Garages and car restorers keep asking us for a hand-held sandblasting gun for small rust spots. They work indoors beside finished cars, so the gun has to carry its own grit, catch it again at the work and let them reuse it. We'd sell about 20,000 a year as a middle-priced tool: better than the throwaway ones, but not a professional's showpiece.

It goes on ordinary workshop air hoses, which end in a G1/4 female union with a 60 degree cone. They run at 6 bar, but the gun must hold 10. Our customers' compressors give about 400 litres of free air a minute, so it can't use more than that at 6 bar. The grit is dry, up to 0.5 mm, and a filling should be at least 0.8 litre. They refill it all day with gloves on, so that must be a one-handed job without tools. Empty, it should weigh no more than 0.8 kg, and to get into wheel arches it must stay within 330 mm long and 270 mm high, with everything fitted. The trigger should need no more than 20 N at 6 bar, and blasting must stop when the finger lets go. The blasting tip will wear out, so the owner must be able to change it with ordinary spanners.

We're a general hand-tool and metalware firm. We have presses, machine tools, welding and an assembly floor, and the usual suppliers for castings, forgings, plastics, rubber, textiles, heat treatment, springs, fasteners and finishes.

**Design reasoning**

**What the brief comes down to**

The hard cases are 10 bar in the air passages, a full cup of about 2 kg hanging from the gun, and grit that wears whatever it strikes. The air limit fixes the jet, and the 20 N limit fixes the valve and its lever.

**Getting the grit into the air**

1. *Suction from a cup below the barrel.* A pressurised pot would blast harder. But at 10 bar, an 81 mm mouth puts 5,150 mm² x 1 MPa = 5.2 kN on a closure that gloved hands open all day. A hopper on top would put up to 2 kg in the line of sight. Suction leaves the cup almost without pressure while the nozzle is clear.

2. *Jet 2.5 mm, nozzle 6 mm.* At 6 bar the jet would pass about 405 l/min without losses. With losses in the valve and passages I estimate 310. A 3 mm jet has 1.44 times the area and would leave no sure margin under 400. The nozzle bore is 2.4 times the jet's and 12 grains wide.

3. *Mixing chamber 12 mm across.* The jet's 6.4 mm nose crosses it above the feed, which leaves a ring 2.8 mm wide for the grit. That is over five of the largest grains, but it is the tightest place in the grit's path.

**A valve that one finger can open**

4. *Poppet, closed by spring and line pressure.* A ball valve stays open when the hand leaves it. Here nothing latches, so letting go shuts the air.

5. *Lever.* Taking the seat's full 6.9 mm mouth, 6 bar gives 22 N, and the spring adds about 10 N. A button straight on the stem would thus need 32 N. The trigger's pivot gives a leverage of 2.3 at the start of the pull with the finger 35 mm below it: 32 / 2.3 = 14 N.

6. *Stroke 3 mm.* The collar that holds the poppet's ring must leave the gland before the air runs freely. It does so after 2.3 mm. The stem's tail then meets the floor of the bore, which is the stop.

7. *Straight drillings.* Air rises through the back of the grip to the chamber behind the poppet. A slanted 4 mm hole, drilled through the valve's own mouth, carries it on to the barrel and needs no plug.

**A cup that comes off in a glove**

8. *Bayonet with a 30 degree twist.* A screwed cup needs more turning, and grit gets into its thread. Four pins climb ramps, pass a crest and drop into pockets 0.3 mm deep. The 3 mm sponge gasket is squeezed 0.75 mm at rest, and keeps them there.

9. *Cup 105 mm across, 1 mm aluminium.* A 75 mm cup would need 191 mm of depth for 0.8 litre, and the gun would pass 270 mm in height. The wall has about 53 cm³ of metal. In steel of the same thickness it would add 0.27 kg and break the mass limit.

10. *Vent in the lid.* A 7 mm hole lets air in as grit leaves, with a 0.15 mm mesh under it. It also lets the jet's air out if the nozzle blocks. I estimate 0.5 bar in the cup then: 5,150 mm² x 0.05 MPa = 258 N, or 64 N on each pin.

11. *Union under the barrel.* A nut pulls the feed stem's cone into a steel spigot. With the gun on its side, a full cup puts 20 N x 130 mm = 2.6 N m on the spigot, about 30 MPa at its thread relief.

**Catching the grit**

12. *Shroud and cloth bag.* A vacuum hose would need a second machine. The shroud's mouth closes on the work 54 mm from the nozzle, and the spent grit falls through an outlet into a polyester bag, which passes the air. An elastic cuff holds the bag behind a bead 0.8 mm high.

13. *Nozzle in a holder.* The holder clamps the nozzle's flange before its own hexagon reaches the muzzle. Its long front thread carries the shroud, and a lock nut keeps the outlet turned down.

**How the pieces are made at 20,000 a year**

- Body: A356 aluminium, gravity die cast on its centre plane with 3 degrees of draft, then drilled, tapped and powder coated. Pressure die casting is quicker, but would leave pores round the air passages in the thick grip.
- Lid: A380, pressure die cast, since its walls are thin. Each bayonet slot has a slide.
- Cup: 3003 aluminium, spun over a split mandrel, since the neck is narrower than the body.
- Shroud: moulded ABS, with cores for mouth, neck and outlet. Its neck is tapped.
- Nipple, holder, lock nut, gland and union nut: turned from hexagon bar, the last two in brass, the others in steel.
- Spigot, feed stem and collar: turned steel. Valve stem: turned stainless.
- Jet and nozzle: 16MnCr5, turned and case hardened.
- Trigger: 1.2 mm steel strip, blanked and formed.
- Pivot and bayonet pins: cold headed.
- Spring: coiled stainless wire. Pickup tube: sawn from stock aluminium tube.
- Gasket: cut from sponge on a steel-rule die. Bag: two like panels, cut flat and sewn.
- Bought: four O-rings, E-clip, M10 x 1 nut, vent screen and elastic.

**Order of assembly**

1. Screw spigot and jet into the body with sealant.
2. Put the rings on stem and gland, and the stem in the gland. Drop in the spring and screw the gland home.
3. Fit trigger, pin and clip, then the nipple with sealant. Test for leaks.
4. Put in the nozzle, then holder, lock nut and shroud. Turn the outlet down and jam the nut.
5. Pass the feed stem through union nut and collar, and press it into the lid. Add stem nut, screen, pickup tube and gasket.
6. Screw the union to the spigot.
7. Sew the bag and stretch it over the outlet.
8. Rivet the pins into the cup, and twist it on.

**Check against the brief**

- G1/4 union with 60 degree cone: met, by the nipple's G1/4 thread and its 60 degree seat, 9 mm wide.
- Holds 10 bar: to be tested. The thinnest wall round the air, 1.55 mm between the inlet's thread and the grip's grooves, sees only about 3 MPa. The first samples must also be opened at 10 bar, to prove that the poppet's ring stays in its groove.
- Air use up to 400 l/min: to be tested; estimate 310.
- Grit to 0.5 mm: to be tested at the 2.8 mm ring, where damp grit may bridge. Nor is it shown that suction lifts the grit some 200 mm from the cup's foot; if it stalls, the pickup tube needs an air hole.
- Filling of 0.8 litre: met, about 1.0.
- One-handed refill: to be tested. I estimate 1.7 N m to pass the crests, and up to 2.3 with the firmest sponge. The push that sinks the pickup tube into a full cup and squeezes the gasket must still be worked out.
- Mass up to 0.8 kg: to be weighed; estimate 0.69.
- Size up to 330 x 270 mm: met, 291 x 236 mm.
- Trigger up to 20 N: 14 N by calculation, before ring friction; to be measured. A finger nearer the pivot needs more.
- Stops on release: met; nothing latches, and the spring's 10 N and 6 bar on the 5 mm stem, 12 N, push the valve shut.
- Tip changed with spanners: met, by the holder's 22 mm hexagon.
- Grit caught for reuse: to be tested on real panels. A weave that also keeps dust off finished cars has yet to be chosen.
- Middle price: not costed.

Weak spots:

- The bag holds only about 0.2 litre as it hangs (some 1,300 mm² x 144 mm), so it is emptied about five times for each cup. The buyer must be asked whether that will do; if not, the bag must grow.
- A hardened steel nozzle still wears, and so does the aluminium mixing chamber, which can't be replaced. The chamber's life stays open: a wear run must show it, or the body needs a hardened liner.
- The trigger isn't hardened where the stem rubs.
- Beyond about 50 degrees of tilt a full cup may rock slightly on its pins.
- The gasket is only 1.8 mm wide behind its notches, which is narrow for die cutting.

design.py (build123d, millimetres) builds the pieces and their assembly, and ends with product, the parts list, where each made piece names the folder of its shop programs. Its other words: bodies: what moves as one, the first standing still; joins: how the copies of a body hold; joints: a tree, each at 0 in the pose drawn; after: joints that move first; holds_by: the pair that keeps a setting, or hand, or load; lifted: off the floor for this move; stops: copies that meet at the end of a range; followers: pushed along until they touch; springs: their two ends; order: each copy with the way it comes from, and how far; show: about six seconds of the product at work; set: formed after fitting; comes_out: pulls right out; bends: pressed aside as the other moves; yearly: how many are made in a year; spec: the ratings, loads, sizes and flows of such a product; turn: leaves its place by turning. Part 1 of 2:

FILE: design.py
"""Siphon-feed spot sandblasting gun with a bayonet cup and a recovery bag."""
from functools import cache
from math import cos, radians, sin, tan

from build123d import *


# Body: its origin is where the feed branch meets the barrel's axis
# It is gravity die cast and drilled, since a pressure die would leave pores round the air passages of the solid grip
BARREL_Z, RAKE, DRAFT = 212.5, 25, 3
BODY_T, KEEL_T, LUG_T, LOOP_T = 14.5, 7.5, 9, 5
BARREL_D, MIXER_D, MUZZLE_D = 16, 18.5, 21.5
MIXER_X, COLLAR_X, MUZZLE_X, TAPER_X, LOOP_X = -9.5, 12, 28.5, -78, -45
GRIP = Pos(-77, 0, -22) * Rot(0, RAKE, 0)  # x along the valve from its mouth, z up the grip
GRIP_FRONT, GRIP_BACK, GRIP_FOOT, INLET_X, TOE_Z = -12, -37.5, -91, -29, -94
VALVE, INLET = GRIP * Rot(0, 90, 0), GRIP * Pos(INLET_X, 0, GRIP_FOOT)
GROOVE_X, GROOVE_PITCH, GROOVE_W, GROOVE_DEPTH = -24, 4.2, 2.2, 0.7
GROOVE_TOP, GROOVE_END, PANEL_TOP, PANEL_END, PANEL_GAP = -12, -83.5, -33.5, -75, 2
VALVE_BOSS_D, FOOT_BOSS_D, BRANCH_D, BRANCH_Z, SPIGOT_Z = 17, 14, 18, -15.5, -29.5
SIDE_BOSS_X, SIDE_BOSS_D, SIDE_BOSS_Y = -79, 15, 14  # a blank boss on the far side
PIVOT_X, PIVOT_Z, PIVOT_D, PIVOT_HOLE, LUG_R = -63, -13.5, 4, 4.2, 3.6

# Threads as (major diameter, pitch)
G_QUARTER = (13.16, 1.337)  # G1/4 to ISO 228, for the air coupling
M10, M12, M14, M16, M18 = (10, 1), (12, 1), (14, 1), (16, 1.5), (18, 1.5)
# The hollow studs of gland, holder, spigot and union engage 6 to 9 pitches, as pipe fittings do

# Passages
POINT = tan(radians(20))  # slope of a drill's point
PORT_DEPTH, RING_PORT_D, INLET_PORT_D = 2.2, 12.9, 10.3  # counterbores for the gland's O-ring and for the nipple's plain shank
VALVE_TAPPED, VALVE_STEP, VALVE_BORE, VALVE_FLOOR = 12.5, 19.5, 9, 39
LEAD_D, LEAD_SLOPE = 9.9, tan(radians(30))  # the nose ring's lead-in, which lies beyond the transfer hole
LEAD_END = VALVE_STEP + (M12[0] - M12[1] - LEAD_D) / 2 * POINT + (LEAD_D - VALVE_BORE) / 2 / LEAD_SLOPE
RING_LEAD_D = 13.6  # the gland ring's lead-in, wider than the ring and covered by the gland's head
INLET_TAPPED, INLET_DRILLED, RISER_D, BRANCH_TAPPED = 16.5, 22, 8, 13.5
TRANSFER_D, TRANSFER_ANGLE, TRANSFER_DROP, TRANSFER_DEPTH = 4, 30, 3.2, 28
TRANSFER = GRIP * Pos(0, 0, -TRANSFER_DROP) * Rot(0, 90 + TRANSFER_ANGLE, 0)
CHAMBER_D, JET_X, JET_TAPPED, MUZZLE_TAPPED, AIR_D, AIR_END = 12, -11, 14, 14, 9, -96.5
FEED_BORE, CONE_D, CONE_L = 6.1, 11, 4.2  # 60 degree union cone

# Valve, along its axis from the boss's face
GLAND_AF, GLAND_HEAD, ROD_D = 14, 3.5, 3.5
GLAND_THREAD, GLAND_L, GLAND_BORE = 11, 24.5, 5
CROSS_D, CROSS_Z, NOSE_RING_Z, STEM_RING_Z, RING_GROOVE = 3.5, -14.5, -22.3, -3.5, 1.4
THROAT_D, THROAT_Z, THROAT_LEAD = 5.5, -11.7, 20  # the stem ring passes the cross hole unsqueezed, and enters its bore by a 20 degree cone
STROKE, POPPET_D, POPPET_L, SEAT_D, LAND_L = 3, 7.5, 2, 6.9, 7
POPPET_ROOT, POPPET_GROOVE, POPPET_COLLAR, POPPET_COLLAR_L = 3.1, 1.8, 5, 0.5  # the collar stands above the middle of the ring's cord, so that the air can't blow it off
SPRING_D, SPRING_WIRE, SPRING_COILS, SPRING_FREE = 7.4, 0.8, 5, 16.5
SPRING_L = VALVE_FLOOR - GLAND_L - POPPET_L

# Trigger: its origin is the pivot, its web faces +x
TRIGGER_T, TRIGGER_W, TRIGGER_R, TRIGGER_LEAN = 1.2, 12.2, 2.5, 12
TRIGGER_FREE = 8  # it swings this far forward to the lug, so that no casting can hold the valve open
WEB_X, WEB_TOP, EAR_R, CHEEK = 5.7, 1, 5.3, 6.5
CURL_Z, CURL_R, CURL_ANGLE = -34, 28, 32
TRIGGER = Pos(PIVOT_X, 0, PIVOT_Z) * Rot(0, TRIGGER_LEAN, 0)
PIN_HEAD_D, PIN_HEAD, PIN_L = 7, 1.5, 15  # head on the far side
CLIP_D, CLIP_GROOVE, CLIP_T = 7, 3.2, 0.6  # DIN 6799 3.2
CLIP_Z, CLIP_TURN = -TRIGGER_W - 0.4, 220
PIVOT_ON_VALVE = (VALVE.inverse() * TRIGGER).position


def stem_tip(pull):
    """Where the valve stem's ball end lies when the trigger is pulled by this angle."""
    slant = radians(RAKE - TRIGGER_LEAN - pull)
    return PIVOT_ON_VALVE.Z + (WEB_X - TRIGGER_T - ROD_D / 2 - PIVOT_ON_VALVE.X * sin(slant)) / cos(slant)


STEM_TIP = stem_tip(0)
PULL = min((k / 10 for k in range(300)), key=lambda a: abs(STEM_TIP - stem_tip(a) - STROKE))

# Fittings
NIPPLE_AF, NIPPLE_HEX, NIPPLE_OUT = 14, 4, 14.5
NIPPLE_IN, NIPPLE_BORE, NIPPLE_CONE = 14.5, 5, 9  # 60 degree seat of a G1/4 hose union
NIPPLE_SHANK = 1.8  # the stud's thread runs out in a full shank, with no relief to weaken it
JET_BORE, JET_INLET, JET_STEP, JET_L = 2.5, 5, 1, 20
JET_THREAD, JET_COLLAR_D, JET_COLLAR, JET_AF, JET_HEX = 12, 11.5, 2, 7, 6.5  # the hexagon lies behind the feed port
JET_NOSE_D, JET_TAPER, JET_TIP_D = 6.4, 14, 4  # the grit meets the nose where its wall is thickest
NOZZLE_BORE, NOZZLE_D, NOZZLE_L, FLANGE_D, FLANGE_L, ENTRY_D = 6, 10, 72, 14.2, 5, 12
HOLDER_AF, HEX_L, HEX_GAP, NUT_GAP = 22, 7, 0.3, 0.7  # the holder clamps the nozzle before its hexagon seats
HOLDER_FRONT, HOLDER_BORE = 50.5, NOZZLE_D + 0.3
HOLDER_X = MUZZLE_X + HEX_GAP
HOLDER_REAR = HOLDER_X - COLLAR_X - FLANGE_L
LOCK_NUT_X = HOLDER_X + HEX_L + NUT_GAP
SPIGOT_IN, SPIGOT_THREAD = 9.3, 8.5  # the branch's threaded end is screwed in, since the lathe can't swing the grip round it
SPIGOT_KEY = 6  # its bore is a socket for an ISO 2936 hexagon key
UNION_AF, UNION_L, UNION_LIP, UNION_Z = 17, 13, 2, 177
HOLDER_TURN, LOCK_NUT_TURN, UNION_TURN = 20, 15, 35  # where the hexagons come tight
FEED_HEAD_D, FEED_NECK_D, FEED_THREAD, FEED_END, STEM_BORE = 12.8, 11.5, 145, 121, 6
UNION_HOLE, UNION_RELIEF = FEED_NECK_D + 0.1, 1.5
KNURL_D, KNURL_L = 10.3, 8  # the stem's knurl keys it in the lid's tower
WASHER_D, WASHER_BORE, WASHER_T = 13.5, 10.5, 2
STEM_NUT_AF, STEM_NUT_L = 16, 8.4  # ISO 8673
TUBE_D, TUBE_WALL, TUBE_END, TUBE_MITRE, TUBE_TAPPED = 13, 2, 9, 30, 14

# Shroud, along its axis from the lock nut
SHROUD_X = LOCK_NUT_X + HEX_L
NECK_R, NECK_L, CHAMBER_R, CONE_END = 13.2, 21.5, 18.8, 28.5
RING_X, RING_L, RING_R, MOUTH_R, SHROUD_L = 60.5, 3, 20.7, 19, 94.5
SHROUD_WALL, SHROUD_THREAD, SLEEVE_R = 2.4, 36, 11.5  # the neck's thread runs on in a sleeve
RIB_R, RIB_X, RIB_PITCH, GUSSET_X = 20.2, 30.5, 30, 6
OUTLET_X, OUTLET_R = 53, 16.5
OUTLET_L, BEAD_H, BEAD_L = 48, 0.8, 5  # the bead that keeps the cuff on

# Bag: two like panels, cut flat and overlocked round their sides and foot. They are drawn as they hang, without creases or stitches
# The neck's seams stand out inside the cuff, which would press them flat
CLOTH_T, SEAM, BAG_Z, BAG_TURN = 0.5, 4, 191, -10
BAG_EASE = 2  # spare cloth inside each seam, which the cuff pleats shut: opened out, the neck is 111.7 round and the bead 108.7
BAG_GRIP, BAG_NECK_W = BAG_Z - BARREL_Z + OUTLET_L, OUTLET_R + BAG_EASE + SEAM
# Rows of depth below the rim, half width between the seams, height of the fold, and how flat the sides lie (1: round)
BAG_NECK = [(depth, r, r, 1) for depth, r in ((0, OUTLET_R), (BAG_GRIP - BEAD_L, OUTLET_R), (BAG_GRIP - BEAD_L / 2, OUTLET_R + BEAD_H), (BAG_GRIP + 1, OUTLET_R + BEAD_H / 2))]
BAG_ROWS = [BAG_NECK[-1], (42, 14.5, 19, 1.1), (58, 14.5, 20, 1.3), (74, 18.5, 21, 2), (90, 24, 21, 2.8), (106, 28.5, 21, 3.5), (122, 32, 21, 4), (138, 35, 21, 4),
            (152, 36.5, 20.5, 4), (164, 34, 19, 3.5), (174, 26, 15, 3), (181, 17, 9, 2.5), (186, 9, 1.5, 2)]
BAG_DEPTH = BAG_ROWS[-1][0] + SEAM
CUFF_T, CUFF_H, CUFF_DROP, CUFF_TAB = 1, 18, 2.5, 26
CUFF_R = OUTLET_R + CLOTH_T - 0.2
CUFF_LOOP = 82  # the elastic's slack length round the neck: the outlet stretches it 30 percent, and it pulls with about 7 N
CUFF_CUT = round(CUFF_LOOP + 2 * (CUFF_TAB + BAG_NECK_W - 2 * CUFF_R))

# Cup and lid, up from the floor
CUP_R, CUP_H, CUP_T, CUP_CORNER = 52.5, 137.3, 1, 5
SHOULDER_Z, SWELL_R, SWELL_Z, CUP_NECK_R, CUP_NECK_Z = 113.5, 47.5, 123, 41.5, 129
STUD_Z, STUD_ANGLE, RIVET_HEAD_D, RIVET_HEAD = 132.5, 238, 4.4, 1
STUDS, STUD_D, STUD_L, RIVET_D, RIVET_GRIP = 4, 5, 5, 3.1, CUP_T + 0.06  # four pins steady the cup
LID_R, RIM_Z, RIM_TOP, CROWN_Z, KNURLS, KNURL_DEPTH = 43.7, 136.5, 140, 146, 150, 0.4
TOWER_R, TOWER_TOP_R, TOWER_Z, DOME_DROP = 8.4, 7, 174, 1.8
LID_WALL, SKIRT_R, SKIRT_T, SKIRT_Z, NUT_SEAT_Z = 2.5, 39.2, 2.5, 124.5, 141.5
GUIDE_R, GUIDE_W = CUP_NECK_R - CUP_T - 0.3, 2.5  # tapered ribs on the skirt lead the cup's rim inside the lip
GUIDES = PolarLocations(0, 2 * STUDS, start_angle=90 / STUDS)
GASKET_T, GASKET_W, GASKET_SQUEEZE = 3, 3, 0.75  # soft sponge, 50 kPa at this squeeze, presses the rim with 26 N
NOTCH_R, NOTCH_W = GUIDE_R + 0.2, GUIDE_W + 0.5  # a notch in the gasket's bore clears each rib, and ends inside the cup's rim
TWIST, RAMP, SLOT_PLAY = 30, 1.2, 0.8  # bayonet
DETENT, DETENT_ANGLE = 0.3, 15  # each pin passes a crest and drops into a pocket
VENT_D, VENT_R, VENT_ANGLE = 7, 22, 195  # lets air follow the grit, and lets the jet's air out if the nozzle blocks
SCREEN_D, SCREEN_T, SCREEN_Z = 16, 1, 138.5  # a screen under the vent keeps the grit in
GASKET_SEAT = CUP_H + GASKET_T - GASKET_SQUEEZE
TUBE_TOP = NUT_SEAT_Z - STEM_NUT_L
LIP_R, SKIRT_IN, TOWER_HOLE = SKIRT_R + GASKET_W + 0.1, SKIRT_R - SKIRT_T, KNURL_D / 2 - 0.05
GASKET_BORE, GASKET_D = 2 * SKIRT_R, 2 * (SKIRT_R + GASKET_W)  # self-adhesive
VENT = Rot(0, 0, VENT_ANGLE) * Pos(VENT_R, 0, SCREEN_Z)


def on_grip(x, z):
    point = (GRIP * Pos(x, 0, z)).position
    return point.X, point.Z


def on_stop(x):
    """A place on the lug's face that the top of the trigger's web swings against."""
    point = (TRIGGER * Rot(0, -TRIGGER_FREE, 0) * Pos(x, 0, WEB_TOP + 0.02)).position
    return point.X, point.Z


def rounded(corners):
    """The face of a polygon whose corners are (x, y) or (x, y, radius)."""
    face = Face(Wire.make_polygon([c[:2] for c in corners]))
    for x, y, radius in (c for c in corners if len(c) == 3):
        face = face.fillet_2d(radius, [face.vertices().sort_by_distance((x, y, 0))[0]])
    return face if face.normal_at().Z > 0 else -face


def turned(profile, af=None):
    """A half section of (radius, z) revolved about z, from round bar or from hexagon bar of this size."""
    with BuildPart() as piece:
        with BuildSketch(Plane.XZ):
            add(rounded(profile))
        revolve(axis=Axis.Z)
        if af:
            with BuildSketch():
                RegularPolygon(af / 2, 6, major_radius=False)
            extrude(amount=100, both=True, mode=Mode.INTERSECT)
    return piece.part


def hexagon(af, z0, z1):
    """The half section of a hexagon whose corners are chamfered at 30 degrees."""
    flat, corner = af / 2 - 0.2, af * 0.6
    drop = (corner - flat) * tan(radians(30))
    return [(flat, z0), (corner, z0 + drop), (corner, z1 - drop), (flat, z1)]


def stud(thread, shoulder, tip, relief):
    """The half section of a thread from its shoulder to its tip: relief, crest and lead chamfer."""
    (d, pitch), way = thread, 1 if tip > shoulder else -1
    root = d / 2 - 0.8 * pitch
    return [(root, shoulder), (root, shoulder + way * relief), (d / 2, shoulder + way * relief), (d / 2, tip - way * 0.7 * pitch), (d / 2 - 0.7 * pitch, tip)]


def ring_groove(outside, root, z, width=RING_GROOVE):
    return [(outside, z - width / 2), (root, z - width / 2), (root, z + width / 2), (outside, z + width / 2)]


def port(thread, mouth, tapped):
    """The half section of a tapped mouth with its counterbore, down to the tap drill."""
    d, pitch = thread
    return [(0, 1), (mouth / 2, 1), (mouth / 2, -PORT_DEPTH), (d / 2, -PORT_DEPTH), (d / 2, -tapped), ((d - pitch) / 2, -tapped)]


def drill_point(d, tip):
    return [(d / 2, tip + d / 2 * POINT), (0, tip)]


# Grip, tail and loop in side view: each corner on the centre plane and on the side face, its radius, and how full the edge is (1: a facet)
FRAME = [(on_grip(GRIP_FRONT, -100), on_grip(GRIP_FRONT - 2, -99), 0.5, 2.5),
         (on_grip(GRIP_FRONT, 14), on_grip(GRIP_FRONT - 2, 17), 1, 2.5),
         ((-49.5, -2), (-51, -0.5), 0.5, 2),
         ((-38.5, 27), (-42, 21.5), 5.5, 2.2),
         ((-119, 2), (-116, -1.5), 12, 2.2),
         ((-132.5, 5.5), (-124.5, -0.5), 2.5, 2.2),
         (on_grip(GRIP_BACK, -11.5), on_grip(GRIP_BACK + 3, -11), 13, 1),
         (on_grip(GRIP_BACK, -100), on_grip(GRIP_BACK + 3, -99), 0.5, 1)]
WINDOW = [(-67.5, 8.2, 0.5), (-50.5, 8.2), (-44.8, 22.3, 1.2)]
KEEL = [(-56, 0), (-56, -11.8), (-6, -10.5), (-6, 0)]
VALVE_WEB = [on_grip(-14, 0), on_grip(-1.5, 0), (-76.5, -7.5, 3), (-70, -7.5), (-70, 0), (-88, 0)]
BRANCH_PAD = [(-8, 0), (-8, BRANCH_Z + 0.3), (-2, BRANCH_Z + 0.3), (-2, 0)]
LEDGE = [(MIXER_X - 3, -14), (COLLAR_X + 6, -14), (COLLAR_X + 6, 8), (COLLAR_X, 8), (COLLAR_X, 1.5, 4), (MIXER_X - 3, 1.5)]
LUG = [(-69.5, 0), (-68, -8), (PIVOT_X - 2, PIVOT_Z), on_stop(0), on_stop(WEB_X + 2.3) + (1,), (-53, 0)]
BARREL = [(0, -96), (6.5, -96), (BARREL_D / 2, TAPER_X, 60), (BARREL_D / 2, MIXER_X - 1), (MIXER_D / 2, MIXER_X + 0.5, 1.5), (MIXER_D / 2, COLLAR_X - 1),
          (MUZZLE_D / 2, COLLAR_X + 0.5, 1.5), (MUZZLE_D / 2, MUZZLE_X), (0, MUZZLE_X)]
BELLY = [(0, MIXER_X - 1), (BARREL_D / 2 - 1, MIXER_X - 1), (MUZZLE_D / 2, MIXER_X + 1.5, 2), (MUZZLE_D / 2, COLLAR_X + 3), (0, COLLAR_X + 3)]
BRANCH = [(0, BRANCH_Z), (BRANCH_D / 2, BRANCH_Z, 1), (BRANCH_D / 2, -3), (0, -3)]
VALVE_BOSS = [(0, -22), (6.5, -22), (VALVE_BOSS_D / 2, -13, 20), (VALVE_BOSS_D / 2, 0, 0.6), (0, 0)]
ALONG_X = Rot(0, 90, 0)

# Drilled passages
MUZZLE_BORE = [(0, MUZZLE_X + 1), (M16[0] / 2, MUZZLE_X + 1), (M16[0] / 2, MUZZLE_X - MUZZLE_TAPPED), ((M16[0] - M16[1]) / 2, MUZZLE_X - MUZZLE_TAPPED),
               ((M16[0] - M16[1]) / 2, COLLAR_X), (CHAMBER_D / 2, COLLAR_X), (CHAMBER_D / 2, JET_X), (M10[0] / 2, JET_X), (M10[0] / 2, JET_X - JET_TAPPED),
               (AIR_D / 2, JET_X - JET_TAPPED), *drill_point(AIR_D, AIR_END)]
RING_LEAD = [(0, 1), (RING_LEAD_D / 2, 1), (RING_LEAD_D / 2, 0), (RING_PORT_D / 2, (RING_PORT_D - RING_LEAD_D) / 2 / LEAD_SLOPE)]
VALVE_CAVITY = [*RING_LEAD, *port(M12, RING_PORT_D, VALVE_TAPPED)[2:], (5.5, -VALVE_STEP), (LEAD_D / 2, -VALVE_STEP - (5.5 - LEAD_D / 2) * POINT), (VALVE_BORE / 2, -LEAD_END),
                (VALVE_BORE / 2, -VALVE_FLOOR), (0, -VALVE_FLOOR)]
INLET_PORT = [*port(M10, INLET_PORT_D, INLET_TAPPED), (AIR_D / 2, 1.6 - INLET_DRILLED), (RISER_D / 2, 1.4 - INLET_DRILLED), *drill_point(RISER_D, GRIP_FOOT - 1)]
FEED_PORT = [(0, BRANCH_Z), (M12[0] / 2, BRANCH_Z), (M12[0] / 2, BRANCH_Z + BRANCH_TAPPED), (5.5, BRANCH_Z + BRANCH_TAPPED), (5.5, 0), (0, 0)]


def make_frame():
    """The near half of grip, tail and loop: it swells from the centre plane to a flat side, and thins toward the loop."""
    with BuildPart() as frame:
        for level in (0, 0.3, 0.6, 0.85, 1):
            with BuildSketch(Plane.XZ.offset(level * BODY_T / 2)):
                inset = [0.15 * level + 0.85 * (1 - (1 - (0.98 * level) ** n) ** (1 / n)) for *_, n in FRAME]
                add(rounded([(a[0] + (b[0] - a[0]) * f, a[1] + (b[1] - a[1]) * f, r) for (a, b, r, _), f in zip(FRAME, inset)]))
        loft()
        split(bisect_by=Plane((TAPER_X, -BODY_T / 2, 0), z_dir=(-(BODY_T - LOOP_T) / 2, LOOP_X - TAPER_X, 0)))
        for sole in (INLET * Pos(0, 0, 0.2), Pos(0, 0, TOE_Z)):
            split(bisect_by=Plane(sole * Rot(-DRAFT, 0, 0)))
        with BuildSketch(Plane.XZ):
            add(rounded(WINDOW))
        extrude(amount=BODY_T, taper=-DRAFT, mode=Mode.SUBTRACT)
        with BuildSketch(Plane(GRIP * Pos(GROOVE_X, GROOVE_DEPTH - BODY_T / 2, 0) * Rot(90, 0, 0))):
            for k in range(-2, 3):
                spans = [(GROOVE_TOP, GROOVE_END)] if abs(k) == 2 else [(GROOVE_TOP, PANEL_TOP + PANEL_GAP), (PANEL_END - PANEL_GAP, GROOVE_END)]
                for top, end in spans:
                    with Locations((k * GROOVE_PITCH, (top + end) / 2)):
                        SlotOverall(top - end, GROOVE_W - GROOVE_DEPTH, rotation=90)
            with Locations((0, (PANEL_TOP + PANEL_END) / 2)):
                RectangleRounded(2 * GROOVE_PITCH + GROOVE_W - GROOVE_DEPTH, PANEL_TOP - PANEL_END, 0.5)
        extrude(amount=1, taper=-30, mode=Mode.SUBTRACT)
    return frame.part


def make_belly():
    """The near half of the muzzle's collar, where it runs back under the mixer as a ledge."""
    with BuildPart() as belly:
        with BuildSketch(Plane.XZ):
            add(rounded(LEDGE))
        extrude(amount=MUZZLE_D / 2 + 1, taper=DRAFT)
        add(ALONG_X * turned(BELLY), mode=Mode.INTERSECT)
    return belly.part


@cache
def make_body_outside():
    with BuildPart() as body:
        add(make_frame())
        for outline, thickness in ((KEEL, KEEL_T), (VALVE_WEB, KEEL_T), (BRANCH_PAD, BRANCH_D - 1), (LUG, LUG_T)):
            with BuildSketch(Plane.XZ):
                add(rounded(outline))
                if outline is LUG:
                    with Locations((PIVOT_X, PIVOT_Z)):
                        Circle(LUG_R)
            extrude(amount=thickness / 2, taper=DRAFT)
        add(make_belly())
        mirror(about=Plane.XZ)
        add(ALONG_X * turned(BARREL))
        add(turned(BRANCH))
        add(VALVE * turned(VALVE_BOSS))
        with Locations(INLET):
            Cylinder(FOOT_BOSS_D / 2, 7, align=(Align.CENTER, Align.CENTER, Align.MIN))
        with Locations(Pos(SIDE_BOSS_X, SIDE_BOSS_Y, 0) * Rot(90, 0, 0)):
            add(turned([(0, 0), (SIDE_BOSS_D / 2 - 0.3, 0, 1), (SIDE_BOSS_D / 2 + 0.3, 12), (0, 12)]))
    return body.part


def make_body():
    with BuildPart() as body:
        add(make_body_outside())
        for place, bore in ((ALONG_X, MUZZLE_BORE), (INLET * Rot(180, 0, 0), INLET_PORT), (VALVE, VALVE_CAVITY),
                            (TRANSFER, [(0, 0), (TRANSFER_D / 2, 0), *drill_point(TRANSFER_D, -TRANSFER_DEPTH)]), (Pos(), FEED_PORT)):
            add(place * turned(bore), mode=Mode.SUBTRACT)
        with Locations(TRIGGER * Rot(90, 0, 0)):
            Cylinder(PIVOT_HOLE / 2, BODY_T, mode=Mode.SUBTRACT)
    return body.part

def make_channel(inset=0, depth=14, past=0):
    """The solid that fills the trigger's channel, inset from its outer skin."""
    half, front = TRIGGER_W / 2 - inset, WEB_X - inset
    with BuildPart() as channel:
        with BuildSketch(Plane.XY.offset(CURL_Z)) as section:
            add(rounded([(front - depth, -half), (front, -half, TRIGGER_R - inset), (front, half, TRIGGER_R - inset), (front - depth, half)]))
        extrude(amount=EAR_R - CURL_Z + 1 + past)
        revolve(section.sketch.faces(), Axis((WEB_X + CURL_R, 0, CURL_Z), (0, -1, 0)), CURL_ANGLE + 2 * past)
    return channel.part


def on_curl(angle, depth):
    return WEB_X + CURL_R - (CURL_R + depth) * cos(radians(angle)), CURL_Z - (CURL_R + depth) * sin(radians(angle))


def make_trigger():
    with BuildPart() as trigger:
        add(make_channel(past=1))
        add(make_channel(TRIGGER_T, past=2), mode=Mode.SUBTRACT)
        with BuildSketch(Plane.XZ):
            with BuildLine():
                heel, tip = (WEB_X - CHEEK, CURL_Z + 8), on_curl(CURL_ANGLE, TRIGGER_T + 0.6)
                Polyline(tip, on_curl(CURL_ANGLE, -5), (WEB_X + 5, WEB_TOP), (WEB_X - CHEEK, WEB_TOP), heel)
                Spline(heel, on_curl(CURL_ANGLE / 2, 3.2), tip, tangents=[(0, -1), (0.6, -0.8)])
            make_face()
            Circle(EAR_R)
        extrude(amount=TRIGGER_W, both=True, mode=Mode.INTERSECT)
        with Locations((0, 0, WEB_TOP)):
            Box(4 * WEB_X, TRIGGER_W - 2 * TRIGGER_T, 10, align=(Align.CENTER, Align.CENTER, Align.MIN), mode=Mode.SUBTRACT)
        Cylinder(PIVOT_HOLE / 2, 2 * TRIGGER_W, rotation=(90, 0, 0), mode=Mode.SUBTRACT)
    return trigger.part


PIVOT_PIN = [(0, -PIN_L), (PIVOT_D / 2 - 0.4, -PIN_L), (PIVOT_D / 2, 0.4 - PIN_L), (PIVOT_D / 2, 0), (PIN_HEAD_D / 2, 0), (PIN_HEAD_D / 2, PIN_HEAD - 0.5), (PIN_HEAD_D / 2 - 0.5, PIN_HEAD), (0, PIN_HEAD)]


def make_pivot_pin():
    return turned([*PIVOT_PIN[:3], *ring_groove(PIVOT_D / 2, CLIP_GROOVE / 2, CLIP_Z - CLIP_T / 2, CLIP_T + 0.05), *PIVOT_PIN[3:]])


def make_clip():
    with BuildPart() as clip:
        with BuildSketch():
            Circle(CLIP_D / 2)
            Circle(CLIP_GROOVE / 2, mode=Mode.SUBTRACT)
            Polygon((0, -1.2), (5, -2), (5, 2), (0, 1.2), align=None, mode=Mode.SUBTRACT)
            with PolarLocations(1.4, 2, 120, 240):
                Circle(1, mode=Mode.SUBTRACT)
        extrude(amount=CLIP_T)
    return clip.part


NOSE_R = VALVE_BORE / 2 - 0.05
GLAND_REAR = [(NOSE_R - 0.3, -GLAND_L), (NOSE_R, 0.5 - GLAND_L), *ring_groove(NOSE_R, NOSE_R - 0.75, NOSE_RING_Z), *ring_groove(NOSE_R, NOSE_R - 0.75, CROSS_Z, 5),
              (NOSE_R, -GLAND_THREAD), *stud(M12, 0, -GLAND_THREAD, PORT_DEPTH)[::-1]]
GLAND_INSIDE = [(ROD_D / 2 + 0.05, GLAND_HEAD), (ROD_D / 2 + 0.05, 1.4), (GLAND_BORE / 2, 1.1), (GLAND_BORE / 2, THROAT_Z + (THROAT_D - GLAND_BORE) / 2 / tan(radians(THROAT_LEAD))), (THROAT_D / 2, THROAT_Z),
                (THROAT_D / 2, (SEAT_D - THROAT_D) / 2 - GLAND_L), (SEAT_D / 2, -GLAND_L)]


def make_gland():
    with BuildPart() as gland:
        add(turned([*GLAND_REAR, (GLAND_AF * 0.6, 0), *hexagon(GLAND_AF, 0, GLAND_HEAD)[2:], *GLAND_INSIDE], GLAND_AF))
        with Locations((0, 0, CROSS_Z)):
            Cylinder(CROSS_D / 2, GLAND_AF, rotation=(0, 90, 0), mode=Mode.SUBTRACT)
    return gland.part


LAND_R, TAIL_Z, POPPET_RING_Z = GLAND_BORE / 2 - 0.04, STROKE - VALVE_FLOOR, 0.7 - GLAND_L
POPPET_COLLAR_Z, WAIST_Z = POPPET_GROOVE - GLAND_L, POPPET_GROOVE + POPPET_COLLAR_L - GLAND_L
VALVE_STEM = [(0, TAIL_Z), (2.1, TAIL_Z), (2.5, TAIL_Z + 0.4), (2.5, -GLAND_L - POPPET_L), (POPPET_D / 2, -GLAND_L - POPPET_L), (POPPET_D / 2, -GLAND_L),
              (POPPET_ROOT / 2, -GLAND_L), (POPPET_ROOT / 2, POPPET_COLLAR_Z), (POPPET_COLLAR / 2, POPPET_COLLAR_Z), (POPPET_COLLAR / 2, WAIST_Z),
              (ROD_D / 2, WAIST_Z), (ROD_D / 2, -LAND_L), (LAND_R, -LAND_L),
              *ring_groove(LAND_R, LAND_R - 0.78, STEM_RING_Z), (LAND_R, -0.5), (LAND_R - 0.3, 0), (ROD_D / 2, 0), (ROD_D / 2, STEM_TIP), (0, STEM_TIP)]


def make_valve_stem():
    with BuildPart() as stem:
        add(turned(VALVE_STEM))
        with Locations((0, 0, STEM_TIP)):
            Sphere(ROD_D / 2, arc_size1=0, align=(Align.CENTER, Align.CENTER, Align.MIN))
    return stem.part


def make_spring():
    return make_ring(SPRING_D - 2 * SPRING_WIRE, SPRING_D, SPRING_L)


def make_ring(bore, outside, height):
    return turned([(bore / 2, 0), (outside / 2, 0), (outside / 2, height), (bore / 2, height)])


def make_o_ring(bore, cord):
    with BuildPart() as ring:
        Torus((bore + cord) / 2, cord / 2)
    return ring.part


NIPPLE_OUTER = stud(G_QUARTER, -NIPPLE_HEX, -NIPPLE_OUT, 2)[::-1]
NIPPLE_INNER = [(M10[0] / 2, 0), (M10[0] / 2, NIPPLE_IN - 0.7), (M10[0] / 2 - 0.7, NIPPLE_IN)]


def make_nipple():
    cone = (NIPPLE_CONE - NIPPLE_BORE) / 2 / tan(radians(30))
    return turned([*NIPPLE_OUTER, *hexagon(NIPPLE_AF, -NIPPLE_HEX, 0), *NIPPLE_INNER, (NIPPLE_BORE / 2, NIPPLE_IN), (NIPPLE_BORE / 2, cone - NIPPLE_OUT), (NIPPLE_CONE / 2, -NIPPLE_OUT)], NIPPLE_AF)


JET_REAR = stud(M10, 0, -JET_THREAD, 2)[::-1]
JET_FRONT = [(JET_COLLAR_D / 2, JET_COLLAR), (4.1, JET_COLLAR), (4.1, JET_HEX), (JET_NOSE_D / 2, JET_HEX), (JET_NOSE_D / 2, JET_TAPER), (JET_TIP_D / 2, JET_L)]


def make_jet():
    with BuildPart() as jet:
        add(turned([*JET_REAR, (JET_COLLAR_D / 2, 0), *JET_FRONT, (JET_BORE / 2, JET_L), (JET_BORE / 2, JET_STEP + (JET_INLET - JET_BORE) / 2 * POINT), (JET_INLET / 2, JET_STEP), (JET_INLET / 2, -JET_THREAD)]))
        with BuildSketch(Plane.XY.offset(JET_COLLAR)):
            Circle(JET_COLLAR_D)
            RegularPolygon(JET_AF / 2, 6, major_radius=False, mode=Mode.SUBTRACT)
        extrude(amount=JET_HEX, mode=Mode.SUBTRACT)
    return jet.part


NOZZLE = [(FLANGE_D / 2 - 0.2, 0), (FLANGE_D / 2, 0.2), (FLANGE_D / 2, FLANGE_L), (NOZZLE_D / 2, FLANGE_L, 0.4), (NOZZLE_D / 2, NOZZLE_L - 1), (NOZZLE_D / 2 - 0.6, NOZZLE_L)]


def make_nozzle():
    return turned([*NOZZLE, (NOZZLE_BORE / 2, NOZZLE_L), (NOZZLE_BORE / 2, (ENTRY_D - NOZZLE_BORE) / 2 / tan(radians(30))), (ENTRY_D / 2, 0)])


HOLDER_IN, HOLDER_OUT = stud(M16, 0, -HOLDER_REAR, 2.5)[::-1], stud(M18, HEX_L, HOLDER_FRONT, 2.5)


def make_holder():
    r = HOLDER_BORE / 2
    return turned([*HOLDER_IN, *hexagon(HOLDER_AF, 0, HEX_L), *HOLDER_OUT, (r, HOLDER_FRONT), (r, 0.5 - HOLDER_REAR), (r + 0.5, -HOLDER_REAR)], HOLDER_AF)


def make_nut(af, thread, height):
    return turned([*hexagon(af, 0, height), (thread[0] / 2, height), (thread[0] / 2, 0)], af)


def make_lock_nut():
    return make_nut(HOLDER_AF, M18, HEX_L)


def make_union_nut():
    r = M14[0] / 2
    return turned([*hexagon(UNION_AF, 0, UNION_L), (r, UNION_L), (r, UNION_LIP + UNION_RELIEF), (r - 0.5, UNION_LIP + UNION_RELIEF), (r - 0.5, UNION_LIP), (UNION_HOLE / 2, UNION_LIP), (UNION_HOLE / 2, 0)], UNION_AF)


SPIGOT_STUD = stud(M12, BRANCH_Z, BRANCH_Z + SPIGOT_IN, 2)
SPIGOT_END = [(M14[0] / 2 - 0.7, SPIGOT_Z), (M14[0] / 2, SPIGOT_Z + 0.7), (M14[0] / 2, BRANCH_Z)]


def make_spigot():
    with BuildPart() as spigot:
        add(turned([*SPIGOT_END, *SPIGOT_STUD, (FEED_BORE / 2, BRANCH_Z + SPIGOT_IN), (FEED_BORE / 2, SPIGOT_Z + CONE_L), (CONE_D / 2, SPIGOT_Z)]))
        with BuildSketch():
            RegularPolygon(SPIGOT_KEY / 2 + 0.05, 6, major_radius=False)
        extrude(amount=SPIGOT_Z, mode=Mode.SUBTRACT)
    return spigot.part


CONE_Z, CONE_SLOPE = BARREL_Z + SPIGOT_Z, (CONE_D - FEED_BORE) / 2 / CONE_L
FEED_TOP = CONE_Z + 2.5
FEED_SHANK = [(M10[0] / 2 - 0.7, FEED_END), (M10[0] / 2, FEED_END + 0.7), (M10[0] / 2, TOWER_Z - KNURL_L - 0.5), (KNURL_D / 2, TOWER_Z - KNURL_L), (KNURL_D / 2, TOWER_Z + WASHER_T),
              (FEED_NECK_D / 2, TOWER_Z + WASHER_T), (FEED_NECK_D / 2, UNION_Z + UNION_LIP), (FEED_HEAD_D / 2, UNION_Z + UNION_LIP)]
FEED_HEAD = [(FEED_HEAD_D / 2, CONE_Z - 0.8), *((CONE_D / 2 - (z - CONE_Z) * CONE_SLOPE, z) for z in (CONE_Z - 0.8, FEED_TOP))]


def make_feed_stem():
    return turned([*FEED_SHANK, *FEED_HEAD, (STEM_BORE / 2, FEED_TOP), (STEM_BORE / 2, FEED_END)])


def make_stem_collar():
    return make_ring(WASHER_BORE, WASHER_D, WASHER_T)


def make_pickup_tube():
    bore = TUBE_D / 2 - TUBE_WALL
    with BuildPart() as tube:
        add(turned([(bore, 0), (TUBE_D / 2, 0), (TUBE_D / 2, TUBE_TOP), (M10[0] / 2, TUBE_TOP), (M10[0] / 2, TUBE_TOP - TUBE_TAPPED), (bore, TUBE_TOP - TUBE_TAPPED)]))
        split(bisect_by=Plane(Pos(0, 0, TUBE_END) * Rot(0, -TUBE_MITRE, 0)))
    return tube.part


SHROUD_OUTSIDE = [(0, 0), (NECK_R, 0, 0.8), (NECK_R + 0.4, NECK_L), (CHAMBER_R, CONE_END, 1), (CHAMBER_R + 0.4, RING_X), (RING_R, RING_X + 0.4, 0.6), (RING_R, RING_X + RING_L - 0.4, 0.6),
                  (MOUTH_R + 0.5, RING_X + RING_L), (MOUTH_R, SHROUD_L, 0.6), (0, SHROUD_L)]
SHROUD_CORE = [(0, SHROUD_THREAD), (SLEEVE_R - 0.3, SHROUD_THREAD, 0.5), (SLEEVE_R, NECK_L + 1, 0.8), (CHAMBER_R - SHROUD_WALL - 0.7, CONE_END + 1, 1),
               (MOUTH_R - SHROUD_WALL + 0.3, SHROUD_L), (0, SHROUD_L)]
OUTLET = [(0, -OUTLET_L), (OUTLET_R, -OUTLET_L), (OUTLET_R + BEAD_H, BEAD_L / 2 - OUTLET_L, 2), (OUTLET_R, BEAD_L - OUTLET_L), (OUTLET_R, 0), (0, 0)]
OUTLET_CORE = [(0, -OUTLET_L), (OUTLET_R - SHROUD_WALL + 0.3, -OUTLET_L), (OUTLET_R - SHROUD_WALL - 0.5, 0), (0, 0)]


def make_rib(angle, crest, flanks):
    """A rib at this angle from the top. crest: its radius at places along the shroud; flanks: their slopes toward the top and the bottom."""
    with BuildPart() as rib:
        for x, r in crest:
            with BuildSketch(Plane.YZ.offset(x).rotated((angle, 0, 0))):
                deep = 8 if max(flanks) < 20 else 2
                Polygon((-0.5, r), (-0.5 - deep * tan(radians(flanks[1])), r - deep), (0.5 + deep * tan(radians(flanks[0])), r - deep), (0.5, r), align=None)
        loft(ruled=True)
    return rib.part


@cache
def make_shroud_outside():
    gusset = [(GUSSET_X, NECK_R), (CONE_END + 1, RIB_R - 0.3)]
    rib = [(RIB_X, CHAMBER_R - 0.1), (RIB_X + 5, RIB_R)]
    end = [(RING_X + 1, RIB_R + 0.2)]
    with BuildPart() as shroud:
        add(ALONG_X * turned(SHROUD_OUTSIDE))
        add(Pos(OUTLET_X, 0, 0) * turned(OUTLET))
        for angle in (0, 90, -90):
            add(make_rib(angle, gusset + end, (5, 5)))
        add(make_rib(180, [gusset[0], (CONE_END, CHAMBER_R - 0.3)], (5, 5)))
        for angle in (RIB_PITCH, 2 * RIB_PITCH):
            side = make_rib(angle, rib + end, (93 - angle, 20))
            add([side, side.mirror(Plane.XZ)])
    return shroud.part


def make_shroud():
    with BuildPart() as shroud:
        add(make_shroud_outside())
        add(ALONG_X * turned(SHROUD_CORE), mode=Mode.SUBTRACT)
        add(Pos(OUTLET_X, 0, 0) * turned(OUTLET_CORE), mode=Mode.SUBTRACT)
        Cylinder(M18[0] / 2, 2 * SHROUD_THREAD + 2, rotation=(0, 90, 0), mode=Mode.SUBTRACT)
    return shroud.part


def bag_curve(depth, half, fold, flat, out=0):
    """The inside of one panel at this depth, or its outside: round at the neck, a fold between flat sides further down. It runs on past the seams."""
    turns, under = [radians(a) for a in range(-15, 196, 15)], (depth / BAG_DEPTH) ** 10  # the cloth turns under toward the foot
    place = lambda t: Vector(half * cos(t), fold * sin(t) * (0.3 + 0.7 * abs(sin(t)) ** (flat - 1)), -depth - out * sin(under))
    return Edge.make_spline([place(t) + (place(t + 0.1) - place(t - 0.1)).normalized().cross(Vector(0, 0, out * cos(under))) for t in turns], parameters=turns)


def make_bag_room(out=0):
    """The room behind one panel, or that room with its cloth."""
    with BuildPart() as room:
        for rows in (BAG_NECK, BAG_ROWS):
            curves = [bag_curve(*row, out) for row in rows]
            loft([Face(Wire([c, *Wire.make_polygon([c @ 0, c @ 0 - (0, 3), c @ 1 - (0, 3), c @ 1], close=False).edges()])) for c in curves], ruled=rows is BAG_NECK)
    return room.part


def bag_outline(stitches, seam=SEAM):
    """A panel's edge, one seam allowance outside the line of stitches through these (half width, depth)."""
    line = Edge.make_spline([(half, -depth) for half, depth in stitches], [(0, -1), (-1, 0)])
    with BuildSketch() as outline:
        with BuildLine():
            side = Spline([line @ (k / 40) + Vector(0, 0, seam).cross(line % (k / 40)) for k in range(41)])
            Polyline(side @ 1, (0, (side @ 1).Y), (0, 0), ((side @ 0).X, 0), side @ 0)
        make_face()
        mirror(about=Plane.YZ)
    return outline.sketch


BAG_STITCHES = [(OUTLET_R + BAG_EASE, BAG_GRIP - BEAD_L), *((half, depth) for depth, half, *_ in BAG_ROWS[1:])]


def make_bag_panel():
    with BuildPart() as panel:
        with BuildSketch(Plane.XZ):
            add(bag_outline(BAG_STITCHES))
        extrude(amount=CLOTH_T, dir=(0, 1, 0))
        add(make_bag_room(CLOTH_T))
        add(make_bag_room(), mode=Mode.SUBTRACT)
        split(bisect_by=Plane.ZX)
    return panel.part


def make_cuff():
    """A band of elastic, stitched into both seams of the neck; its ends stand out together as a tab."""
    with BuildPart() as cuff:
        with BuildSketch():
            Circle(CUFF_R + CUFF_T)
            with Locations(((CUFF_TAB - BAG_NECK_W - CUFF_T) / 2, 0)):
                SlotOverall(CUFF_TAB + BAG_NECK_W + CUFF_T, 2 * (CLOTH_T + CUFF_T))
            Circle(CUFF_R, mode=Mode.SUBTRACT)
            Rectangle(2 * BAG_NECK_W, 2 * CLOTH_T, mode=Mode.SUBTRACT)
        extrude(amount=-CUFF_H)
    return cuff.part


def cup_wall(inset):
    return [(0, inset), (CUP_R - inset, inset, CUP_CORNER - inset), (CUP_R - inset, SHOULDER_Z - inset * 0.25, 6 - inset), (SWELL_R - inset * 0.9, SWELL_Z - inset * 0.6, 30 - inset),
            (CUP_NECK_R - inset, CUP_NECK_Z - inset * 0.4, 2 + inset), (CUP_NECK_R - inset, CUP_H)]


def make_cup():
    with BuildPart() as cup:
        add(turned(cup_wall(0) + cup_wall(CUP_T)[::-1]))
        with Locations((0, 0, STUD_Z)), PolarLocations(CUP_NECK_R, STUDS):
            Cylinder(RIVET_D / 2, 4 * CUP_T, rotation=(0, 90, 0), mode=Mode.SUBTRACT)
    return cup.part


def make_bayonet_pin():
    return turned([(0, -STUD_L), (STUD_D / 2, -STUD_L, 0.5), (STUD_D / 2, 0), (RIVET_D / 2, 0), (RIVET_D / 2, RIVET_GRIP), (RIVET_HEAD_D / 2, RIVET_GRIP),
                   (RIVET_HEAD_D / 2, RIVET_GRIP + RIVET_HEAD, 0.5), (0, RIVET_GRIP + RIVET_HEAD)])


def make_lid_slot():
    """One bayonet slot, cut along x: an entry from below, a ramp up to a crest, and behind that the pocket in which the pin rests."""
    r, reach = STUD_D / 2, radians(TWIST / 2)
    entry, end = -(SKIRT_R - SKIRT_T / 2) * sin(reach), SKIRT_R * sin(reach) + r / cos(reach)
    pocket = SKIRT_IN * sin(reach) - r * tan(radians(DETENT_ANGLE / 2))
    crest = pocket - DETENT / tan(radians(DETENT_ANGLE))
    low, high = STUD_Z - r, STUD_Z + r + SLOT_PLAY
    with BuildPart() as slot:
        with BuildSketch(Plane.YZ.offset(SKIRT_R - 8)):
            add(rounded([(entry - r - SLOT_PLAY, SKIRT_Z - 1), (entry + r + SLOT_PLAY, SKIRT_Z - 1), (entry + r + SLOT_PLAY, low - RAMP, 1.5), (crest, low + DETENT, 1), (pocket, low),
                         (end, low, 1), (end, high, 1), (entry - r - SLOT_PLAY, high, 1)]))
        extrude(amount=10)
    return slot.part


LID_UNDERSIDE = [(LID_R, RIM_Z), (LIP_R, RIM_Z), (LIP_R - 0.1, GASKET_SEAT), (SKIRT_R, GASKET_SEAT), (SKIRT_R - 0.55, SKIRT_Z), (SKIRT_IN + 0.4, SKIRT_Z),
                 (SKIRT_IN - 0.2, GASKET_SEAT), (SKIRT_IN - 1.8, RIM_TOP + 0.2)]


VENT_BOSS = [(0, 0), (SCREEN_D / 2 + 1.7, 0), (SCREEN_D / 2 + 2.1, 7), (0, 7)]

VENT_POCKET = [(0, 0), (SCREEN_D / 2 + 0.1, 0), (SCREEN_D / 2 + 0.05, SCREEN_T), (SCREEN_D / 2 - 1, SCREEN_T), (SCREEN_D / 2 - 1.1, 2.3), (VENT_D / 2, 3.3), (VENT_D / 2, 10), (0, 10)]


def make_lid_blank():
    lean = (RIM_TOP - RIM_Z) * tan(radians(DRAFT))
    with BuildPart() as flute:
        with BuildSketch(Plane(Pos(LID_R + 0.6 - KNURL_DEPTH, 0, RIM_Z) * Rot(0, -DRAFT, 0))):
            RegularPolygon(0.6, 4)
        extrude(amount=RIM_TOP - RIM_Z + 1, both=True)
    with BuildPart() as guide:
        for z, r, width in ((SKIRT_Z + 0.5, SKIRT_R - 0.7, GUIDE_W - 1), (STUD_Z, GUIDE_R - 0.15, GUIDE_W - 0.5), (GASKET_SEAT + 0.3, GUIDE_R + 0.05, GUIDE_W)):
            with BuildSketch(Plane.XY.offset(z)):
                Polygon((SKIRT_R - 1.2, -width / 2), (r, -width / 4), (r, width / 4), (SKIRT_R - 1.2, width / 2), align=None)
        loft(ruled=True)
    with BuildPart() as boss:
        add(turned(VENT_BOSS))
        split(bisect_by=Plane(Pos(0, 0, 4.9) * Rot(0, 7, 0)), keep=Keep.BOTTOM)  # its top slopes with the dome
    with BuildPart() as lid:
        with BuildSketch(Plane.XZ):
            with BuildLine():
                dome = ThreePointArc((TOWER_R + 1, CROWN_Z), (LID_R * 0.6, CROWN_Z - DOME_DROP), (LID_R - 1, RIM_TOP + 0.6))
                Polyline(dome @ 1, (LID_R - lean, RIM_TOP - 0.2), *LID_UNDERSIDE)
                ceiling = ThreePointArc(LID_UNDERSIDE[-1], (LID_R * 0.6, CROWN_Z - DOME_DROP - LID_WALL), (TOWER_R + 2.5, CROWN_Z - LID_WALL))
                Polyline(ceiling @ 1, (TOWER_R + 0.5, NUT_SEAT_Z), (TOWER_HOLE + 0.9, NUT_SEAT_Z), (TOWER_HOLE + 0.2, TOWER_Z - KNURL_L - 0.5), (TOWER_HOLE, TOWER_Z - KNURL_L),
                         (TOWER_HOLE, TOWER_Z), (TOWER_TOP_R, TOWER_Z), (TOWER_R, CROWN_Z + 1.5))
                RadiusArc((TOWER_R, CROWN_Z + 1.5), dome @ 0, 1.3)
            make_face()
            fillet([vertices().sort_by_distance(corner)[0] for corner in (*LID_UNDERSIDE[2:4], LID_UNDERSIDE[6], ceiling @ 1)], 0.5)
        revolve(axis=Axis.Z)
        with PolarLocations(0, KNURLS):
            add(flute.part, mode=Mode.SUBTRACT)
        with GUIDES:
            add(guide.part)
        add(VENT * boss.part)
        add(VENT * turned(VENT_POCKET), mode=Mode.SUBTRACT)
    return lid.part


def make_lid():
    with BuildPart() as lid:
        add(make_lid_blank())
        with PolarLocations(0, STUDS):
            add(make_lid_slot(), mode=Mode.SUBTRACT)
    return lid.part


NOTCH = [(SKIRT_R - GASKET_W, -NOTCH_W / 2), (NOTCH_R, -NOTCH_W / 2, 0.5), (NOTCH_R, NOTCH_W / 2, 0.5), (SKIRT_R - GASKET_W, NOTCH_W / 2)]


def make_lid_gasket():
    with BuildPart() as gasket:
        with BuildSketch():
            Circle(GASKET_D / 2)
            Circle(GASKET_BORE / 2, mode=Mode.SUBTRACT)
            with GUIDES:
                add(rounded(NOTCH), mode=Mode.SUBTRACT)
        extrude(amount=GASKET_T)
    return gasket.part


def make_screen():
    return turned([(0, 0), (SCREEN_D / 2, 0), (SCREEN_D / 2, SCREEN_T), (0, SCREEN_T)])


GUN = Pos(0, 0, BARREL_Z)
LID = Rot(0, 0, STUD_ANGLE - TWIST / 2)
STUD_PLACES = [Rot(0, 0, STUD_ANGLE + 360 / STUDS * k) for k in range(STUDS)]
BAG = Pos(SHROUD_X + OUTLET_X, 0, BAG_Z) * Rot(0, 0, BAG_TURN)
PIN = GUN * TRIGGER * Pos(0, TRIGGER_W / 2, 0) * Rot(-90, 0, 0)
CLIP = PIN * Pos(0, 0, CLIP_Z - CLIP_T) * Rot(0, 0, CLIP_TURN)

if __name__ == "__main__":
    panel, bayonet_pin = make_bag_panel(), make_bayonet_pin()
    assembly = Compound(children=[
        GUN * make_body(),  # Body-1
        GUN * INLET * make_nipple(),  # Inlet nipple-1
        GUN * VALVE * make_gland(),  # Valve gland-1
        GUN * VALVE * Pos(0, 0, -PORT_DEPTH / 2) * make_o_ring(10, 1.5),  # Gland ring-1
        GUN * VALVE * Pos(0, 0, NOSE_RING_Z) * make_o_ring(7, 1),  # Nose ring-1
        GUN * VALVE * make_valve_stem(),  # Valve stem-1
        GUN * VALVE * Pos(0, 0, STEM_RING_Z) * make_o_ring(3.2, 1),  # Stem ring-1
        GUN * VALVE * Pos(0, 0, POPPET_RING_Z) * make_o_ring(3, 1.5),  # Poppet ring-1
        GUN * VALVE * Pos(0, 0, -VALVE_FLOOR) * make_spring(),  # Valve spring-1
        GUN * TRIGGER * make_trigger(),  # Trigger-1
        PIN * make_pivot_pin(),  # Pivot pin-1
        CLIP * make_clip(),  # E-clip-1
        GUN * Pos(JET_X, 0, 0) * ALONG_X * make_jet(),  # Air jet-1
        GUN * Pos(COLLAR_X, 0, 0) * ALONG_X * make_nozzle(),  # Blast nozzle-1
        GUN * Pos(HOLDER_X, 0, 0) * ALONG_X * Rot(0, 0, HOLDER_TURN) * make_holder(),  # Nozzle holder-1
        GUN * Pos(LOCK_NUT_X, 0, 0) * ALONG_X * Rot(0, 0, LOCK_NUT_TURN) * make_lock_nut(),  # Lock nut-1
        GUN * Pos(SHROUD_X, 0, 0) * make_shroud(),  # Shroud-1
        *[BAG * Rot(0, 0, turn) * panel for turn in (0, 180)],  # Bag panel
        BAG * Pos(0, 0, -CUFF_DROP) * make_cuff(),  # Cuff-1
        GUN * make_spigot(),  # Feed spigot-1
        Pos(0, 0, UNION_Z) * Rot(0, 0, UNION_TURN) * make_union_nut(),  # Union nut-1
        make_feed_stem(),  # Feed stem-1
        Pos(0, 0, TOWER_Z) * make_stem_collar(),  # Stem collar-1
        LID * make_lid(),  # Lid-1
        LID * VENT * make_screen(),  # Vent screen-1
        Pos(0, 0, TUBE_TOP) * make_nut(STEM_NUT_AF, M10, STEM_NUT_L),  # Stem nut-1
        make_pickup_tube(),  # Pickup tube-1
        LID * Pos(0, 0, GASKET_SEAT - GASKET_T) * make_lid_gasket(),  # Lid gasket-1
        Rot(0, 0, STUD_ANGLE) * make_cup(),  # Cup-1
        *[place * Pos(CUP_NECK_R - RIVET_GRIP, 0, STUD_Z) * ALONG_X * bayonet_pin for place in STUD_PLACES],  # Bayonet pin
    ])


def at(place, x=0, y=0, z=0):
    return [round(v, 3) for v in (place * Pos(x, y, z)).position]


def along(place, way=1):
    return [round(way * v, 5) for v in place.z_axis.direction]


def thread(size, male, z0, z1, place=Pos()):
    return {"male": male, "d": size[0], "pitch": size[1], "from": at(place, z=z0), "to": at(place, z=z1)}


def made(folder, material, finish, *threads):
    return {"folder": folder, "material": material, "finish": finish, "threads": list(threads)}


def o_ring(size):
    return {"bought": f"ORING {size}", "material": "rubber NBR", "finish": "black rubber"}


def put(copy, way, travel):
    return {"put": [copy], "from": way, "travel": travel}


BRASS, STEEL, HARD = "brass C360", "free-cutting steel 11SMnPb30", "case-hardening steel 16MnCr5"
RED, UP, DOWN, AHEAD = "#a51d26 paint", [0, 0, 1], [0, 0, -1], [1, 0, 0]
PINS = [f"Bayonet pin-{k + 1}" for k in range(STUDS)]
OUTFLOW = at(GUN, COLLAR_X + NOZZLE_L - 2)
product = {
    "name": "Spot sandblasting gun",
    "yearly": 20000,
    "pieces": {
        "Body": made("body", "aluminium A356", RED, thread(M16, False, MUZZLE_X, MUZZLE_X - MUZZLE_TAPPED, ALONG_X), thread(M10, False, JET_X, JET_X - JET_TAPPED, ALONG_X),
                     thread(M12, False, -PORT_DEPTH, -VALVE_TAPPED, VALVE), thread(M10, False, PORT_DEPTH, INLET_TAPPED, INLET), thread(M12, False, BRANCH_Z, BRANCH_Z + BRANCH_TAPPED)),
        "Feed spigot": made("feed_spigot", STEEL, RED, thread(M14, True, SPIGOT_Z, SPIGOT_Z + SPIGOT_THREAD), thread(M12, True, BRANCH_Z + 2, BRANCH_Z + SPIGOT_IN)),
        "Inlet nipple": made("inlet_nipple", STEEL, "nickel", thread(M10, True, NIPPLE_SHANK, NIPPLE_IN), thread(G_QUARTER, True, -NIPPLE_HEX - 2, -NIPPLE_OUT)),
        "Valve gland": made("valve_gland", BRASS, "nickel", thread(M12, True, -PORT_DEPTH, -GLAND_THREAD)),
        "Valve stem": made("valve_stem", "stainless steel 303", "stainless steel"),
        "Valve spring": made("valve_spring", "stainless steel 304", "stainless steel"),
        "Trigger": made("trigger", "steel DC01", "nickel"),
        "Pivot pin": made("pivot_pin", "cold-heading steel C10C", "zinc steel"),
        "Air jet": made("air_jet", HARD, "blackened steel", thread(M10, True, -2, -JET_THREAD)),
        "Blast nozzle": made("blast_nozzle", HARD, "blackened steel"),
        "Nozzle holder": made("nozzle_holder", STEEL, "zinc steel", thread(M16, True, -2.5, -HOLDER_REAR), thread(M18, True, HEX_L + 2.5, HOLDER_FRONT)),
        "Lock nut": made("lock_nut", STEEL, "zinc steel", thread(M18, False, 0, HEX_L)),
        "Shroud": made("shroud", "ABS", "black plastic", thread(M18, False, 0, SHROUD_THREAD, ALONG_X)),
        "Bag panel": made("bag_panel", "fabric", "white fabric"),
        "Union nut": made("union_nut", BRASS, "nickel", thread(M14, False, UNION_LIP + UNION_RELIEF, UNION_L)),
        "Feed stem": made("feed_stem", STEEL, "zinc steel", thread(M10, True, FEED_END, FEED_THREAD)),
        "Stem collar": made("stem_collar", STEEL, "blackened steel"),
        "Pickup tube": made("pickup_tube", "aluminium 6063-T6", "aluminium", thread(M10, False, TUBE_TOP, TUBE_TOP - TUBE_TAPPED)),
        "Lid": made("lid", "aluminium A380", "polished aluminium"),
        "Lid gasket": made("lid_gasket", "foam", "black rubber"),  # closed-cell nitrile sponge, ASTM D1056 2B2
        "Cup": made("cup", "aluminium 3003-H14", "polished aluminium"),
        "Bayonet pin": {**made("bayonet_pin", "cold-heading steel C10C", "zinc steel"), "set": True},
        "Gland ring": o_ring("10x1.5"), "Nose ring": o_ring("7x1"), "Stem ring": o_ring("3.2x1"), "Poppet ring": o_ring("3x1.5"),
        "E-clip": {"bought": "DIN6799 3.2", "finish": "blackened steel"},
        "Stem nut": {"bought": "fine hexagon nut M10x1, ISO 8673", "material": "bolt steel 23MnB4", "finish": "zinc steel", "threads": [thread(M10, False, 0, STEM_NUT_L)]},
        "Vent screen": {"bought": f"rim-bound filter screen {SCREEN_D} x {SCREEN_T}, 0.15 mesh", "material": "stainless steel 304", "finish": "stainless steel", "grams": 0.5},
        "Cuff": {"bought": f"woven elastic {CUFF_H} x {CUFF_T}, {CUFF_CUT} long", "material": "fabric", "finish": "white fabric", "grams": 1.5},
    },
